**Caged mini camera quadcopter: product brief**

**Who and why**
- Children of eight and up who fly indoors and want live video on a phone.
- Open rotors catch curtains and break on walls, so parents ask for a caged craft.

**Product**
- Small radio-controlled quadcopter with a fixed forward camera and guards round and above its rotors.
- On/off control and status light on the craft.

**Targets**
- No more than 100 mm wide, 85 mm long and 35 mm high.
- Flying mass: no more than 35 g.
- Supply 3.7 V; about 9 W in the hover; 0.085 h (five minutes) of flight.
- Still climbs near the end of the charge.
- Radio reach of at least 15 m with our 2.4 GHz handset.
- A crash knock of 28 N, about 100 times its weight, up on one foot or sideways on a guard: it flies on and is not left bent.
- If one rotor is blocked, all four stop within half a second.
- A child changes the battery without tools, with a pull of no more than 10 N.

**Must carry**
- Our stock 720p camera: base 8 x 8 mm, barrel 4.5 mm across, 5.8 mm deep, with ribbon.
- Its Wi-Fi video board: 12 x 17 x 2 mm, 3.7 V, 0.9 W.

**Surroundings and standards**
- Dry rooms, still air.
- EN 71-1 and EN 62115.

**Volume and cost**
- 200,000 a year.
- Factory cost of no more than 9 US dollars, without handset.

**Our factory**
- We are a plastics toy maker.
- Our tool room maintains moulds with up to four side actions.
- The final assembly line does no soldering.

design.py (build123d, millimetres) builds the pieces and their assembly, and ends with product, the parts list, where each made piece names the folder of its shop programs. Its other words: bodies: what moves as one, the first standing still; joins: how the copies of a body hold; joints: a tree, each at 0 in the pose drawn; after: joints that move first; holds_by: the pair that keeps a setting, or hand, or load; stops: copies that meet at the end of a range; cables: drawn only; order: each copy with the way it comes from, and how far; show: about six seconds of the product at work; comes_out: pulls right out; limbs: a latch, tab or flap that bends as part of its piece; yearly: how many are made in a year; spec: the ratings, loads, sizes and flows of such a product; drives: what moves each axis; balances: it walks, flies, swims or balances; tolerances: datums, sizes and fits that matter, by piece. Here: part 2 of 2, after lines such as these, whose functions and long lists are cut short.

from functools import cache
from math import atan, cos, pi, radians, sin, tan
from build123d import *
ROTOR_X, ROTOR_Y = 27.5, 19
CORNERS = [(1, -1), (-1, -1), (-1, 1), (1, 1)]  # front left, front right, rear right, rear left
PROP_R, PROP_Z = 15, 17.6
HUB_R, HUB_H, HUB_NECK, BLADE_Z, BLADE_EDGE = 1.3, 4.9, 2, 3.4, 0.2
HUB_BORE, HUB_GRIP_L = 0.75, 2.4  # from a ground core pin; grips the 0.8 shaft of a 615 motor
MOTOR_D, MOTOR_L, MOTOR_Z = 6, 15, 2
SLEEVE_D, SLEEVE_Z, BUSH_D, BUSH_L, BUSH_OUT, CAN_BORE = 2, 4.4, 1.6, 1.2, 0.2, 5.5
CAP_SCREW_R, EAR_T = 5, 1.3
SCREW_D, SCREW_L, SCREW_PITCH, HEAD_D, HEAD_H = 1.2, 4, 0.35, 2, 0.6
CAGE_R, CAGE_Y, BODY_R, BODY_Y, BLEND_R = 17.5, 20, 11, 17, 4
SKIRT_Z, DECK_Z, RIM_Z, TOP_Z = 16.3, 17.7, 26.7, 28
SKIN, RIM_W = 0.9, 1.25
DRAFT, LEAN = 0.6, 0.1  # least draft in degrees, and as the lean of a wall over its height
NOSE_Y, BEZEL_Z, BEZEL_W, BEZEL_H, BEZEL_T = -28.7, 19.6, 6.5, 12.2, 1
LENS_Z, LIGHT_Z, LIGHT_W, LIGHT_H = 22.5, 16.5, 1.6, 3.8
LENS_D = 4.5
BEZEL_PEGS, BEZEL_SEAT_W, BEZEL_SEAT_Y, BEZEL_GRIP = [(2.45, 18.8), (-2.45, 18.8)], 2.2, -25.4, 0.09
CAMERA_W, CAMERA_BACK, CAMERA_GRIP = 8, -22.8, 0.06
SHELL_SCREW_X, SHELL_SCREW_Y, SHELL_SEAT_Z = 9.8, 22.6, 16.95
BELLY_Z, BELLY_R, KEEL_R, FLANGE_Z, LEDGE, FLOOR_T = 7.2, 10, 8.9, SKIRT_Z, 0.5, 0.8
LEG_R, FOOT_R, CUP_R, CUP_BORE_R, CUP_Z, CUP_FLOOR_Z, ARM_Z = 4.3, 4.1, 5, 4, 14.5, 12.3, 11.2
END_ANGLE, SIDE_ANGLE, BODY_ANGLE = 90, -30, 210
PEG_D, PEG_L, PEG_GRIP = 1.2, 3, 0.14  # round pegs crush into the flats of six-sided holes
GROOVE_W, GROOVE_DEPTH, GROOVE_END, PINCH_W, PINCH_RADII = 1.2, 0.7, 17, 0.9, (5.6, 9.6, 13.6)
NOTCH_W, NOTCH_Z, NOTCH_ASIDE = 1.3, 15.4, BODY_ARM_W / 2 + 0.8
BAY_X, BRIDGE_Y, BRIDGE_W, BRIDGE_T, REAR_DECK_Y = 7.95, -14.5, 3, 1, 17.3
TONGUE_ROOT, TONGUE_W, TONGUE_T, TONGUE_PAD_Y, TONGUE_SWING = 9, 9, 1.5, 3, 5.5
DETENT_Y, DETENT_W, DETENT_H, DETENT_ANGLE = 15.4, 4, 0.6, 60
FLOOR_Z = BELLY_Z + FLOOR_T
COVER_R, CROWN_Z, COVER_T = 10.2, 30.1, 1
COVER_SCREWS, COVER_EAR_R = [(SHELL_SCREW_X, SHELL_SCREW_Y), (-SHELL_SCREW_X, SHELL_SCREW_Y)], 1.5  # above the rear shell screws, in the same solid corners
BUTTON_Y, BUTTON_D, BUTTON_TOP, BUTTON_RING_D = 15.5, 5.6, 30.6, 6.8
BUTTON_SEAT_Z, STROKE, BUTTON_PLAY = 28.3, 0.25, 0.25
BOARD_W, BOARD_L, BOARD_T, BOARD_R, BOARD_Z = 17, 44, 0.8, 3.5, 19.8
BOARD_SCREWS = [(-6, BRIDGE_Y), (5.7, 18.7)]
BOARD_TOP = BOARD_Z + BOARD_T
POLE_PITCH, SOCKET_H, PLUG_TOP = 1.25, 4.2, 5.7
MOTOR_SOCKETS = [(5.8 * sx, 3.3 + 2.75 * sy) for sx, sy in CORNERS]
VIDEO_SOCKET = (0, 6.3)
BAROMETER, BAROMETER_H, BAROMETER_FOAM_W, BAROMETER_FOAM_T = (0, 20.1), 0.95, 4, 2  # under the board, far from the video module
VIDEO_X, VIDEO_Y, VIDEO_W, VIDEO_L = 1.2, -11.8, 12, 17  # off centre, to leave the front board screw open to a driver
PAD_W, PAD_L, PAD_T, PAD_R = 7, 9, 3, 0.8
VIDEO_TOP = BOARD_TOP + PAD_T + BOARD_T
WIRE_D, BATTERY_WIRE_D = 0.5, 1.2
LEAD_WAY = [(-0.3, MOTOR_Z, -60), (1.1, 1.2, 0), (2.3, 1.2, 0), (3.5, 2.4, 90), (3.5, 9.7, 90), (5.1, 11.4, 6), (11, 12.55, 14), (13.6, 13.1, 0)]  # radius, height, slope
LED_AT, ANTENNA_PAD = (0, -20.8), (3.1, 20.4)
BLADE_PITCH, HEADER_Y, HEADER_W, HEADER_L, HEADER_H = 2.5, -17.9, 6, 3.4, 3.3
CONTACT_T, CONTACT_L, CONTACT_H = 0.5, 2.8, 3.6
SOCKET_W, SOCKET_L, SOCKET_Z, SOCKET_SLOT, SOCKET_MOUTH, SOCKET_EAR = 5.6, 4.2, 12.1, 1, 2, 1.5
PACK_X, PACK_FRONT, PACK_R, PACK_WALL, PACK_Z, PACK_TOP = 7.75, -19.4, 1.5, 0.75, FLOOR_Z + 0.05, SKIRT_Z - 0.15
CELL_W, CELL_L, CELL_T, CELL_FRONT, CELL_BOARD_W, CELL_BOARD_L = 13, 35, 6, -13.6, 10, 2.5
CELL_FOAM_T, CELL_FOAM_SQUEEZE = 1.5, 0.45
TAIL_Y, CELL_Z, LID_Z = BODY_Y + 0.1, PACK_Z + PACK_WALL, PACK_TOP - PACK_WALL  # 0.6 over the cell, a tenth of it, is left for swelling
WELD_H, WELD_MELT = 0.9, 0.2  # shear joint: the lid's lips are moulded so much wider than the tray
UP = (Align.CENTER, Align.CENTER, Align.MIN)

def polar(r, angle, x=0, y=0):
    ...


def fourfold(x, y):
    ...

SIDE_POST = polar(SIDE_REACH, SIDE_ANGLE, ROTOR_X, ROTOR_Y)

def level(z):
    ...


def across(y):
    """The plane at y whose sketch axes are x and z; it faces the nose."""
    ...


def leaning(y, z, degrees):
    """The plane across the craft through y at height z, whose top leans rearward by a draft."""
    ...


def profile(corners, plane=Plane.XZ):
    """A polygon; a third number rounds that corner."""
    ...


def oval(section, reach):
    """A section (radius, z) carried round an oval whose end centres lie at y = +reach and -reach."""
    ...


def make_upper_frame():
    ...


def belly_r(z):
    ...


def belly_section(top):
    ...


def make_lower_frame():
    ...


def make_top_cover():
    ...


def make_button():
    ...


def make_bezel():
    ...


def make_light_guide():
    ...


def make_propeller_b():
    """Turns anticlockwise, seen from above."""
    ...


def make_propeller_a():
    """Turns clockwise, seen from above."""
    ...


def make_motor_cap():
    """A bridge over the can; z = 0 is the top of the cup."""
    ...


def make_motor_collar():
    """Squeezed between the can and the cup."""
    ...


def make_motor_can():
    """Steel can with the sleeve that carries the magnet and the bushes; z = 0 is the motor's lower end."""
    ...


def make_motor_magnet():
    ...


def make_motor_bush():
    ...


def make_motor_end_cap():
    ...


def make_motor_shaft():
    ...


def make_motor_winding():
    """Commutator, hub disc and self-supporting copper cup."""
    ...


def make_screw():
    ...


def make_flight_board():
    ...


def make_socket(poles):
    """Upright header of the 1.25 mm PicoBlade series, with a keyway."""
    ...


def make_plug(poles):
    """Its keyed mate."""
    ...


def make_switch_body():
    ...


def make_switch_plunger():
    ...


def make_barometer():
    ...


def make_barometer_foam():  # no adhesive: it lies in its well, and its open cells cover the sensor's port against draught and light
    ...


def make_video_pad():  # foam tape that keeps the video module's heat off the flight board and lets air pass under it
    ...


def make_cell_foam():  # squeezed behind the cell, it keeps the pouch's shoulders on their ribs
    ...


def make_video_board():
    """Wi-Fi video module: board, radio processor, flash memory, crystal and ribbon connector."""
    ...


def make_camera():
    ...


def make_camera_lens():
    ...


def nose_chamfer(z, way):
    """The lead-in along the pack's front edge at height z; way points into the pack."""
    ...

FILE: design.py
@cache
def pack_outside():
    """The case's outer form: a box for the bay, and a tail that closes the belly."""
    with BuildPart() as part:
        add(oval(belly_section(PACK_TOP), BODY_Y))
        split(bisect_by=leaning(TAIL_Y, PACK_TOP, -DRAFT), keep=Keep.BOTTOM)
        with BuildSketch(level(PACK_Z)):
            with Locations((0, PACK_FRONT)):
                RectangleRounded(2 * PACK_X, TAIL_Y + 2 - PACK_FRONT, PACK_R, align=(Align.CENTER, Align.MIN))
        extrude(amount=PACK_TOP - PACK_Z, taper=-DRAFT)
        add([nose_chamfer(PACK_Z, 1), nose_chamfer(PACK_TOP, -1)], mode=Mode.SUBTRACT)
    return part.part


@cache
def pack_room():
    inner, front = PACK_X - PACK_WALL, PACK_FRONT + PACK_WALL
    with BuildPart() as part:
        with Locations((0, BODY_Y, CELL_Z)):
            Cone(belly_r(CELL_Z) - SKIN, belly_r(PACK_TOP) - SKIN, PACK_TOP - CELL_Z, align=UP)
        split(bisect_by=leaning(TAIL_Y + SKIN, CELL_Z, -DRAFT), keep=Keep.BOTTOM)
        with BuildSketch(level(CELL_Z)):
            with Locations((0, front)):
                RectangleRounded(2 * inner, TAIL_Y + 3 - front, PACK_R - PACK_WALL, align=(Align.CENTER, Align.MIN))
        extrude(amount=PACK_TOP - CELL_Z, taper=-DRAFT)
        fillet(part.edges().group_by(Axis.Z)[0], 0.2)
        # A wall behind the socket's ears, two ribs before the pouch's shoulders, and a wall behind the foam
        rib = PACK_WALL + LEAN
        with BuildSketch(level(CELL_Z)):
            with Locations((0, front + SOCKET_EAR + rib / 2), (0, CELL_FRONT + CELL_BOARD_L - rib / 2), (0, CELL_FRONT + CELL_L + CELL_FOAM_T - CELL_FOAM_SQUEEZE + rib / 2)):
                Rectangle(2 * BELLY_R, rib)
            with Locations((0, CELL_FRONT + CELL_BOARD_L)):
                Rectangle(CELL_BOARD_W + 0.4, 3, mode=Mode.SUBTRACT)
        extrude(amount=LID_Z - WELD_H - 0.2 - CELL_Z, taper=DRAFT, mode=Mode.SUBTRACT)
    return part.part


@cache
def socket_notch():
    half = [(SOCKET_W / 2 + 0.03, SOCKET_Z), (SOCKET_W / 2 + 0.08, PACK_TOP)]
    with BuildPart() as part:
        extrude(profile([*half, *[(-x, z) for x, z in half[::-1]]], across(PACK_FRONT + SOCKET_L + 0.1)), amount=SOCKET_L + 0.5, dir=(0, -1, 0))
    return part.part


@cache
def make_battery_tray():
    with BuildPart() as part:
        add(pack_outside())
        split(bisect_by=level(LID_Z), keep=Keep.BOTTOM)
        add([pack_room(), socket_notch()], mode=Mode.SUBTRACT)
        # Barb under the closed floor: a gentle ramp in front, and a steep face on which the tongue presses the pack home
        back = DETENT_Y + 0.07
        crest = back - DETENT_H / tan(radians(DETENT_ANGLE))
        extrude(profile([(crest - 1.9, PACK_Z), (crest - 0.5, PACK_Z - DETENT_H), (crest, PACK_Z - DETENT_H), (back, PACK_Z)], Plane.YZ), amount=DETENT_W / 2, both=True)
        # Nail nick under the tail
        with BuildSketch(level(BELLY_Z)):
            with Locations((0, BODY_Y + 3.5)):
                SlotOverall(10, 3.4)
        extrude(amount=PACK_Z - BELLY_Z, taper=5, mode=Mode.SUBTRACT)
    return part.part


def weld_lip(wall, melt):
    """Section of a lip inside the tray's wall: its tip finds the wall, and its shoulder melts into it."""
    return profile([(wall - 0.75, LID_Z), (wall - 0.7, LID_Z - WELD_H), (wall - 0.2, LID_Z - WELD_H), (wall + melt, LID_Z - WELD_H + 0.4), (wall + melt, LID_Z)])


@cache
def make_battery_lid(melt=WELD_MELT):
    with BuildPart() as part:
        add(pack_outside())
        split(bisect_by=level(LID_Z))
        add(socket_notch(), mode=Mode.SUBTRACT)
        # Lips of the shear joint, along both sides and round the tail
        wall = PACK_X - PACK_WALL + (LID_Z - CELL_Z) * tan(radians(DRAFT))
        side = extrude(weld_lip(wall, melt).moved(Location((0, TAIL_Y, 0))), amount=TAIL_Y - PACK_FRONT - PACK_R, dir=(0, -1, 0), mode=Mode.PRIVATE)
        add([side, side.mirror(Plane.YZ)])
        tail = weld_lip(belly_r(LID_Z - WELD_H / 2) - SKIN, melt).rotate(Axis.Z, 15)
        add(revolve(tail, Axis.Z, 150, mode=Mode.PRIVATE).moved(Location((0, BODY_Y, 0))))
    return part.part


def make_cell():
    with BuildPart() as part:
        with BuildSketch(across(CELL_FRONT + CELL_BOARD_L)):
            RectangleRounded(CELL_W, CELL_T, 1.2, align=(Align.CENTER, Align.MIN))
        extrude(amount=CELL_BOARD_L - CELL_L)
        # Protection board, taped over the tabs
        with Locations((0, CELL_FRONT, 1)):
            Box(CELL_BOARD_W, CELL_BOARD_L, CELL_T - 2, align=(Align.CENTER, Align.MIN, Align.MIN))
    return part.part


def make_battery_socket():
    """Two funnelled slots, open forward and upward, with a sprung fork deep in each; its ears lie behind the case's front wall."""
    with BuildPart() as part:
        with Locations((0, PACK_FRONT, SOCKET_Z)):
            Box(SOCKET_W, SOCKET_L, PACK_TOP - SOCKET_Z, align=(Align.CENTER, Align.MIN, Align.MIN))
        with Locations((0, PACK_FRONT + PACK_WALL + SOCKET_EAR / 2, SOCKET_Z)):
            Box(SOCKET_W + 2, SOCKET_EAR, LID_Z - SOCKET_Z, align=UP)
        add(nose_chamfer(PACK_TOP, -1), mode=Mode.SUBTRACT)
        half = [(SOCKET_MOUTH / 2, 0), (SOCKET_SLOT / 2, 0.7), (SOCKET_SLOT / 2, SOCKET_L - 0.8)]
        with BuildSketch(level(SOCKET_Z + 0.4)):
            with Locations((BLADE_PITCH / 2, PACK_FRONT), (-BLADE_PITCH / 2, PACK_FRONT)):
                Polygon(*half, *[(-x, y) for x, y in half[::-1]], align=None)
        extrude(amount=PACK_TOP - SOCKET_Z, mode=Mode.SUBTRACT)
        with Locations((0, HEADER_Y, SOCKET_Z + 0.4)):
            with GridLocations(BLADE_PITCH, 1, 2, 1):
                with GridLocations(CONTACT_T + 0.98, 1, 2, 1):
                    Cylinder(0.5, 2.4, align=UP)
    return part.part


def make_battery_plug():
    """Upright header with two blades, which are sharpened toward the pack; z = 0 is the board."""
    with BuildPart() as part:
        with Locations((0, 0, HEADER_H)):
            with GridLocations(BLADE_PITCH, 1, 2, 1):
                Box(CONTACT_T, CONTACT_L, CONTACT_H, align=UP)
        chamfer(part.edges().filter_by(Axis.Z), 0.15)
        Box(HEADER_W, HEADER_L, HEADER_H, align=UP)
    return part.part


ROTORS = fourfold(ROTOR_X, ROTOR_Y)
CAP_ANGLES = [sx * sy * SIDE_ANGLE for sx, sy in CORNERS]
SOCKET_ANGLES = [90 - 90 * sx for sx, _ in CORNERS]  # keyways outward: pin 1 is the rear pole on the left flank and the front pole on the right

if __name__ == "__main__":
    can, magnet, bush, end_cap = make_motor_can(), make_motor_magnet(), make_motor_bush(), make_motor_end_cap()
    shaft, winding, cap, collar, screw = make_motor_shaft(), make_motor_winding(), make_motor_cap(), make_motor_collar(), make_screw()
    propeller_a, propeller_b, socket, plug = make_propeller_a(), make_propeller_b(), make_socket(2), make_plug(2)
    assembly = Compound(children=[
        Location() * make_lower_frame(),  # Lower frame-1
        Location() * make_upper_frame(),  # Upper frame-1
        Location() * make_top_cover(),  # Top cover-1
        Location((0, BUTTON_Y, 0)) * make_button(),  # Button-1
        Location() * make_bezel(),  # Bezel-1
        Location() * make_light_guide(),  # Light guide-1
        Location() * make_camera(),  # Camera-1
        Location() * make_camera_lens(),  # Camera lens-1
        *[Location((*at, MOTOR_Z)) * can for at in ROTORS],  # Motor can
        *[Location((*at, MOTOR_Z)) * magnet for at in ROTORS],  # Motor magnet
        *[Location((*at, MOTOR_Z + z)) * bush for z in (SLEEVE_Z, MOTOR_L + BUSH_OUT - BUSH_L) for at in ROTORS],  # Motor bush
        *[Location((*at, MOTOR_Z)) * end_cap for at in ROTORS],  # Motor end cap
        *[Location((*at, MOTOR_Z)) * shaft for at in ROTORS],  # Motor shaft
        *[Location((*at, MOTOR_Z)) * winding for at in ROTORS],  # Motor winding
        *[Location((*at, CUP_FLOOR_Z)) * collar for at in ROTORS],  # Motor collar
        *[Location((*at, CUP_Z), (0, 0, angle)) * cap for at, angle in zip(ROTORS, CAP_ANGLES)],  # Motor cap
        *[Location((*at, PROP_Z)) * propeller_a for at in ROTORS[0::2]],  # Propeller A
        *[Location((*at, PROP_Z)) * propeller_b for at in ROTORS[1::2]],  # Propeller B
        *[Location((*polar(r, angle, *at), CUP_Z + EAR_T)) * screw for at, angle in zip(ROTORS, CAP_ANGLES) for r in (CAP_SCREW_R, -CAP_SCREW_R)],  # Screw
        *[Location((*at, SHELL_SEAT_Z), (180, 0, 0)) * screw for at in fourfold(SHELL_SCREW_X, SHELL_SCREW_Y)],  # Screw
        *[Location((*at, BOARD_TOP)) * screw for at in BOARD_SCREWS],  # Screw
        *[Location((*at, TOP_Z + COVER_T)) * screw for at in COVER_SCREWS],  # Screw
        Location((0, 0, BOARD_Z)) * make_flight_board(),  # Flight board-1
        Location((0, BUTTON_Y, BOARD_TOP)) * make_switch_body(),  # Switch body-1
        Location((0, BUTTON_Y, BOARD_TOP)) * make_switch_plunger(),  # Switch plunger-1
        *[Location((*at, BOARD_TOP), (0, 0, angle)) * socket for at, angle in zip(MOTOR_SOCKETS, SOCKET_ANGLES)],  # Motor socket
        *[Location((*at, BOARD_TOP), (0, 0, angle)) * plug for at, angle in zip(MOTOR_SOCKETS, SOCKET_ANGLES)],  # Motor plug
        Location((*VIDEO_SOCKET, BOARD_TOP)) * make_socket(3),  # Video socket-1
        Location((*VIDEO_SOCKET, BOARD_TOP)) * make_plug(3),  # Video plug-1
        Location((*BAROMETER, BOARD_Z), (0, 180, 0)) * make_barometer(),  # Barometer-1
        Location((*BAROMETER, FLANGE_Z + BRIDGE_T)) * make_barometer_foam(),  # Barometer foam-1
        Location((0, VIDEO_Y, BOARD_TOP)) * make_video_pad(),  # Video pad-1
        Location((VIDEO_X, VIDEO_Y, BOARD_TOP + PAD_T)) * make_video_board(),  # Video board-1
        Location((0, HEADER_Y, BOARD_Z), (0, 180, 0)) * make_battery_plug(),  # Battery plug-1
        Location() * make_battery_tray(),  # Battery tray-1
        Location() * make_battery_lid(),  # Battery lid-1
        Location((0, 0, CELL_Z)) * make_cell(),  # Cell-1
        Location((0, CELL_FRONT + CELL_L, CELL_Z + CELL_T / 2), (-90, 0, 0)) * make_cell_foam(),  # Cell foam-1
        Location() * make_battery_socket(),  # Battery socket-1
    ])


def lead(colour, d, points, body="frame"):
    return {"d": d, "finish": colour + " plastic", "through": [[body, list(at), list(way)] for at, way in points]}


def over(start, end, top):
    """A lead that rises from start, runs level at the height top, and drops into a plug at end."""
    run = Vector(end[0] - start[0], end[1] - start[1])
    way, r = run.normalized(), min(top - end[2], run.length / 2)
    crest = [Vector(start[0], start[1], top) + way * k for k in ([r, run.length - r] if run.length > 2 * r + 1 else [run.length / 2])]
    return [((start[0], start[1], top - r), (0, 0, 1)), *[(tuple(p), tuple(way)) for p in crest], (end, (0, 0, -1))]


def motor_lead(k, side, colour):
    """From the end cap over the sole, up the leg's slot, along the arm's groove, through the notch behind the arm and past the board's edge to the plug."""
    sx, sy = CORNERS[k]
    along, aside = Vector(*polar(1, BODY_ANGLE)), Vector(*polar(-sy, BODY_ANGLE + 90))

    def point(r, offset, z, slope, swerve=0):
        at = Vector(ROTOR_X, ROTOR_Y) + along * r + aside * (offset + side * WIRE_D / 2)
        way = (along * cos(radians(swerve)) + aside * sin(radians(swerve))) * cos(radians(slope))
        return (sx * at.X, sy * at.Y, z), (sx * way.X, sy * way.Y, sin(radians(slope)))

    inside = (BELLY_R - SKIN - ROTOR_X - aside.X * NOTCH_ASIDE) / along.X
    points = [point(r, 0, z, slope) for r, z, slope in LEAD_WAY]
    points += [point(GROOVE_END - 0.4, NOTCH_ASIDE / 3, LEAD_WAY[-1][1], 10, 45), point(inside - 1.7, NOTCH_ASIDE, NOTCH_Z - 0.1, 50), point(inside, NOTCH_ASIDE, DECK_Z + 0.3, 90)]
    plug = (MOTOR_SOCKETS[k][0], MOTOR_SOCKETS[k][1] + side * POLE_PITCH / 2, BOARD_TOP + PLUG_TOP)
    return lead(colour, WIRE_D, points + over(points[-1][0], plug, plug[2] + 1.5))


def video_lead(pole, colour):
    start = (1.5 * pole, VIDEO_Y + VIDEO_L / 2 - 0.8, VIDEO_TOP)
    plug = (VIDEO_SOCKET[0], VIDEO_SOCKET[1] + pole * POLE_PITCH, BOARD_TOP + PLUG_TOP)
    return lead(colour, WIRE_D, [(start, (0, 0, 1)), *over(start, plug, plug[2] + 1.9)])


def copies(name, *numbers):
    return [f"{name}-{n}" for n in numbers]


def motor(n):
    return [f"Motor {part}-{n}" for part in ("can", "magnet", "end cap", "shaft", "winding")] + copies("Motor bush", n, n + 4)


def down(names, travel):
    return {"put": names, "from": [0, 0, 1], "travel": travel}


def flying(seconds, *turns):
    """Turns of the four rotors from the start, each in its own sense."""
    return {"move": {name: 360 * n for name, n in zip(ROTOR_NAMES, turns)}, "seconds": seconds, "steady": True}


FOUR = (1, 2, 3, 4)
ROTOR_NAMES = ["front left rotor", "front right rotor", "rear right rotor", "rear left rotor"]
PROPELLERS = ["Propeller A-1", "Propeller B-1", "Propeller A-2", "Propeller B-2"]
PACK = ["Battery tray-1", "Battery lid-1", "Cell-1", "Cell foam-1", "Battery socket-1"]
ON_BOARD, UNDER_BOARD = ["Switch body-1", "Video socket-1", *copies("Motor socket", *FOUR)], ["Barometer-1", "Battery plug-1"]
PINK, WHITE = "#f4a0b8 plastic", "#f4f4f4 plastic"
MOTOR = "coreless motor 615, 3.7 V 1.3 A, 16000 rpm/V, 1.15 ohm, with leads"


def made(folder, material, finish):
    return {"folder": folder, "material": material, "finish": finish}


def bought(name, material, finish, grams):
    return {"bought": name, "material": material, "finish": finish, "grams": grams}


def press_fit(at, d, band):
    return {"at": list(at), "d": d, "size": [-band, band]}


def bezel_peg_fits(d):
    return [press_fit((x, (NOSE_Y + BEZEL_T + BEZEL_SEAT_Y) / 2, z), d, 0.035) for x, z in BEZEL_PEGS]


product = {
    "name": "Caged mini camera quadcopter",
    "yearly": 200000,
    "pieces": {
        # Lower frame and upper frame are an impact copolymer of PP, which stays tough in a crash
        "Lower frame": made("lower_frame", "PP", PINK),
        "Upper frame": made("upper_frame", "PP", PINK),
        "Top cover": made("top_cover", "ABS", WHITE),
        "Button": made("button", "ABS", "#e6e6e6 plastic"),
        "Bezel": made("bezel", "ABS", "#1c0d12 plastic"),
        "Light guide": made("light_guide", "PC", "#e03a5a plastic"),
        "Propeller A": made("propeller_a", "PA6", WHITE),
        "Propeller B": made("propeller_b", "PA6", WHITE),
        "Motor cap": made("motor_cap", "PP", "#d4d6d6 plastic"),
        "Motor collar": made("motor_collar", "silicone", "#e0325a rubber"),
        "Battery tray": made("battery_tray", "PP", PINK),
        "Battery lid": made("battery_lid", "PP", PINK),
        "Flight board": made("flight_board", "FR4", "green plastic"),
        "Video pad": made("video_pad", "foam", "white plastic"),
        "Cell foam": made("cell_foam", "foam", "black plastic"),
        "Barometer foam": made("barometer_foam", "foam", "black plastic"),
        "Motor can": bought(MOTOR, "steel", "dark grey steel", 0.55),
        "Motor magnet": bought(MOTOR, "steel", "nickel", 0.7),
        "Motor bush": bought(MOTOR, "bronze", "brass", 0.01),
        "Motor end cap": bought(MOTOR, "PA6", "black plastic", 0.1),
        "Motor shaft": bought(MOTOR, "steel", "steel", 0.07),
        "Motor winding": bought(MOTOR, "copper", "copper", 0.26),
        "Screw": {**bought("thread-forming screw PA 1.2x4, cross-recess pan head", "steel", "nickel", 0.04),
                  "threads": [{"male": True, "d": SCREW_D, "pitch": -SCREW_PITCH, "from": [0, 0, 0], "to": [0, 0, -SCREW_L]}]},
        "Camera": bought("CMOS camera module 8 x 8, 720p, with ribbon", "PC", "#55585c plastic", 0.3),
        "Camera lens": bought("CMOS camera module 8 x 8, 720p, with ribbon", "glass", "#10181c glass", 0.02),
        "Video board": bought("Wi-Fi video module 3.7 V 0.9 W, with lead and wire antenna", "FR4", "#1a2c5c paint", 1.0),
        "Switch body": bought("tactile switch 4.5 x 4.5 x 5, 12 V 50 mA, 1.6 N", "PA6", "black plastic", 0.1),
        "Switch plunger": bought("tactile switch 4.5 x 4.5 x 5, 12 V 50 mA, 1.6 N", "PA6", "dark grey plastic", 0.02),
        "Motor socket": bought("header PicoBlade 1.25 mm, 2 poles", "PA6", "#efe8d4 plastic", 0.05),
        "Motor plug": bought("crimp plug PicoBlade 1.25 mm, 2 poles", "PA6", "white plastic", 0.04),
        "Video socket": bought("header PicoBlade 1.25 mm, 3 poles", "PA6", "#efe8d4 plastic", 0.07),
        "Video plug": bought("crimp plug PicoBlade 1.25 mm, 3 poles", "PA6", "white plastic", 0.05),
        "Barometer": bought("pressure sensor BMP280", "steel", "steel", 0.01),
        "Cell": bought("lithium polymer cell 601335, 3.7 V 220 mAh 30C, with protection board and thermistor", "aluminium", "aluminium", 5.6),
        "Battery socket": bought("blade battery socket, 2.5 mm pitch, 2 poles, 7 A", "PA6", "black plastic", 0.15),
        "Battery plug": bought("blade battery header, 2.5 mm pitch, 2 poles, 7 A, upright, through-hole", "PA6", "black plastic", 0.2),
    },
    "bodies": {
        "frame": ["Lower frame-1"],
        **{name: [f"Motor shaft-{n}", f"Motor winding-{n}", propeller] for n, name, propeller in zip(FOUR, ROTOR_NAMES, PROPELLERS)},
        "button": ["Button-1", "Switch plunger-1"],
        "pack": PACK,
    },
    "joins": [
        ["Upper frame-1", "Lower frame-1", "press"],
        ["Top cover-1", "Upper frame-1", "snap"],
        ["Bezel-1", "Upper frame-1", "press"],
        ["Light guide-1", "Bezel-1", "press"],
        ["Camera-1", "Upper frame-1", "press"],
        ["Button-1", "Switch plunger-1", "press"],
        *[[f"Motor can-{n}", "Lower frame-1", "press"] for n in FOUR],
        *[[f"Motor collar-{n}", "Lower frame-1", "press"] for n in FOUR],
        *[[propeller, f"Motor shaft-{n}", "press"] for n, propeller in zip(FOUR, PROPELLERS)],
        *[[name, "Flight board-1", "solder"] for name in ON_BOARD + UNDER_BOARD],
        # The plugs hold by their contacts and friction locks
        *[[f"Motor plug-{n}", f"Motor socket-{n}", "press"] for n in FOUR],
        ["Video plug-1", "Video socket-1", "press"],
        ["Video pad-1", "Flight board-1", "glue"],
        ["Video board-1", "Video pad-1", "glue"],
        ["Cell foam-1", "Cell-1", "glue"],
        ["Battery lid-1", "Battery tray-1", "weld"],  # ultrasonic, in shear
    ],
    # Press fits that are a piece's only grip stay tight at both ends of their bands
    "tolerances": {
        **{name: {"features": [press_fit((0, 0, BLADE_Z), HUB_BORE, 0.03)]} for name in ("Propeller A", "Propeller B")},
        "Bezel": {"features": bezel_peg_fits(PEG_D)},
        "Upper frame": {"features": [*bezel_peg_fits(PEG_D - BEZEL_GRIP), press_fit((0, NOSE_Y + BEZEL_T + SKIN / 2, LENS_Z), LENS_D - CAMERA_GRIP, 0.04)]},
    },
    "joints": [
        *[{"name": name, "type": "hinge", "on": "frame", "moves": name, "at": [*at, PROP_Z], "axis": [0, 0, sx * sy]} for name, at, (sx, sy) in zip(ROTOR_NAMES, ROTORS, CORNERS)],
        {"name": "button", "type": "slide", "on": "frame", "moves": "button", "at": [0, BUTTON_Y, BUTTON_TOP], "axis": [0, 0, -1], "range": [0, STROKE]},
        {"name": "pack", "type": "slide", "on": "frame", "moves": "pack", "at": [0, 0, SOCKET_Z], "axis": [0, 1, 0], "range": [0, 50], "comes_out": True,
         "after": {"tongue": TONGUE_SWING}, "holds_by": ["Battery tray-1", "Lower frame-1"]},  # the pack itself cams the tongue aside, at a pull of about 8 N
    ],
    "limbs": [{"name": "tongue", "of": "Lower frame-1", "box": [[-TONGUE_W / 2 - 0.3, TONGUE_ROOT, FLOOR_Z - TONGUE_T - 0.1], [TONGUE_W / 2 + 0.3, BODY_Y + 0.3, FLOOR_Z + 0.5]],
               "at": [0, TONGUE_ROOT, FLOOR_Z - TONGUE_T / 2], "axis": [-1, 0, 0], "range": [0, TONGUE_SWING]}],
    "stops": [
        {"joint": "button", "at": STROKE, "between": ["Switch plunger-1", "Switch body-1"]},
        {"joint": "pack", "at": 0, "between": ["Battery tray-1", "Lower frame-1"]},
    ],
    # Direct drive. Hovering takes 30000 rpm, 0.35 mN m and 0.65 A. With the cell's sag (0.17 ohm) and 15% lost in the cage, full throttle lifts
    # 44 g on a full cell (37000 rpm, 0.97 A) and 37 g on one at 3.7 V: 1.5 and 1.3 times its 29 g. The peak is that of the current limit
    "drives": [{"joint": name, "by": [f"Motor can-{n}", f"Motor shaft-{n}"], "rated": 0.0004, "peak": 0.00056, "speed": 37000 * 6, "brake": False} for n, name in zip(FOUR, ROTOR_NAMES)],
    "balances": True,
    # Rails
    #   VBAT    cell, 3.7 V, 4.3 A at most: two leads to the pack's socket, and the blade header J1 on the board
    #   +3V0    regulator U5 from VBAT, 3.0 V, 40 mA: controller U1, radio U2, inertial sensor U3, barometer U4
    #   VIDEO   switch Q5 from VBAT, 3.7 V, 0.25 A: J6 and the three video leads; the camera is fed through its ribbon.
    #           Air from the inlets under the nose cools the module in flight; Q5 switches it off after a minute on the ground
    # Drives and inputs
    #   Motors 1 to 4: MOSFETs Q1 to Q4 with diodes D1 to D4, sockets J2 to J5, two leads under each inner arm. Every socket has VBAT
    #           on pin 1 and its MOSFET on pin 2; motors 1 and 3 are bought clockwise (red on pin 1), 2 and 4 anticlockwise (white on pin 1)
    #   Motor currents: shunts R13 to R16 on four ADC inputs. A blocked motor would draw 3.1 A; the controller holds each to the 1.0 A
    #           of its plug by the duty, and cuts all four when one stays at that limit under half duty for 0.2 s
    #   Inertial sensor and barometer: I2C on the board, each corrected by its own thermometer. Radio: SPI on the board, wire antenna on J7. Status LED: D5
    #   Power and stop button: SW1 on the controller's wake-up pin; the gates' pull-downs then hold all four motors off
    "cables": [
        *[motor_lead(k, side, colour) for k, (sx, _) in enumerate(CORNERS) for side, colour in zip((sx, -sx), (("red", "blue"), ("white", "black"))[k % 2])],
        *[lead(colour, BATTERY_WIRE_D, [((side * BLADE_PITCH / 2, y, SOCKET_Z + 0.9), (0, -1, 0)) for y in (CELL_FRONT, PACK_FRONT + SOCKET_L)], "pack") for side, colour in ((1, "red"), (-1, "black"))],
        *[video_lead(pole, colour) for pole, colour in ((-1, "red"), (0, "black"), (1, "yellow"))],
        lead("orange", 0.2, [((0, CAMERA_BACK, LENS_Z + 3), (0, 1, 0)), ((0, VIDEO_Y - 4, VIDEO_TOP + 2.3), (0, 1, 0)), ((0, VIDEO_Y + 2.9, VIDEO_TOP + 0.6), (0, 1, 0))]),
        lead("white", WIRE_D, [((*ANTENNA_PAD, BOARD_TOP), (0, 0, 1)), ((3.5, BODY_Y + 5.5, BOARD_TOP + 3.5), (0, 1, 0)), ((0, BODY_Y + 8.5, BOARD_TOP + 3.5), (-1, 0, 0)),
                               ((-7, BODY_Y + 1, BOARD_TOP + 3.5), (0, -1, 0)), ((-7, BODY_Y - 4, BOARD_TOP + 3.5), (0, -1, 0))]),
        lead("grey", WIRE_D, [((6.2, VIDEO_Y + 7, VIDEO_TOP), (0, 0, 1)), ((6.2, VIDEO_Y + 4, VIDEO_TOP + 3), (0, -1, 0)), ((6.2, VIDEO_Y - 4.5, VIDEO_TOP + 3), (0, -1, 0)),
                              ((2.2, VIDEO_Y - 8.5, VIDEO_TOP + 3), (-1, 0, 0)), ((-6, VIDEO_Y - 8.5, VIDEO_TOP + 3), (-1, 0, 0))]),
    ],
    # Each motor comes with its plug on. The plug goes down the bore ahead of it and out through the wide slot; its leads are then
    # pressed into the arm's groove and laid into the notch. Board and plugs go in while the frame is open, and nothing is soldered in the craft
    "order": [
        {"put": ["Lower frame-1"]},
        down(copies("Motor collar", *FOUR), 8),
        *[down(motor(n), 20) for n in FOUR],
        down(copies("Motor cap", *FOUR), 10),
        down(copies("Screw", *range(1, 9)), 10),
        down([*PROPELLERS, "Barometer foam-1"], 8),
        {"group": "board", "steps": [{"put": ["Flight board-1"]}, {"put": UNDER_BOARD, "from": [0, 0, -1], "travel": 6}, down(["Switch body-1", "Switch plunger-1"], 6),
                                     down(ON_BOARD[1:], 6), down(["Button-1", "Video pad-1"], 6)]},
        down(["@board"], 14),
        down(copies("Screw", 13, 14), 14),
        down(["Video board-1"], 10),
        down(["Video plug-1", *copies("Motor plug", *FOUR)], 10),
        {"group": "nose", "steps": [{"put": ["Bezel-1"]}, {"put": ["Light guide-1"], "from": [0, 1, 0], "travel": 5}]},
        {"group": "top", "steps": [{"put": ["Upper frame-1"]}, {"put": ["@nose"], "from": [0, -1, 0], "travel": 14},
                                   {"put": ["Camera-1", "Camera lens-1"], "path": [[0, 6, 0], [0, 0, 14]]}]},
        down(["@top"], 20),
        {"put": copies("Screw", *range(9, 13)), "from": [0, 0, -1], "travel": 15},
        down(["Top cover-1"], 12),
        down(copies("Screw", 15, 16), 10),
        {"group": "cell", "steps": [{"put": ["Cell-1"]}, {"put": ["Cell foam-1"], "from": [0, 1, 0], "travel": 5}]},
        {"group": "pack", "steps": [{"put": ["Battery tray-1"]}, down(["@cell", "Battery socket-1"], 10), down(["Battery lid-1"], 8)]},
        {"put": ["@pack"], "from": [0, 1, 0], "travel": 52},
    ],
    "show": [
        {"move": {"button": STROKE}, "seconds": 0.3},
        {"move": {"button": 0}, "light": True, "seconds": 0.3},
        flying(1, 1, 1, 1, 1),
        flying(1.2, 4, 4, 4, 4),
        flying(1, 6, 6, 7, 7),
        flying(1, 9, 8, 9, 10),
        flying(1, 12, 10, 12, 12),
        flying(0.8, 13, 11, 13, 13),
    ],
    "spec": {"size": [90, 75, None], "grams": 27, "volts": 3.7, "watts": 9, "run_hours": 0.085,
             # Knocks of 100 times its weight, as from a fall onto a foot or onto a cage
             "loads": [{"on": "Lower frame-1", "newtons": 28, "way": [0, 0, 1], "at": [ROTOR_X + FOOT_R - 0.6, ROTOR_Y, 0]},
                       {"on": "Upper frame-1", "newtons": 28, "way": [-1, 0, 0], "at": [ROTOR_X + CAGE_R, SIDE_POST[1], LENS_Z]}]},
}
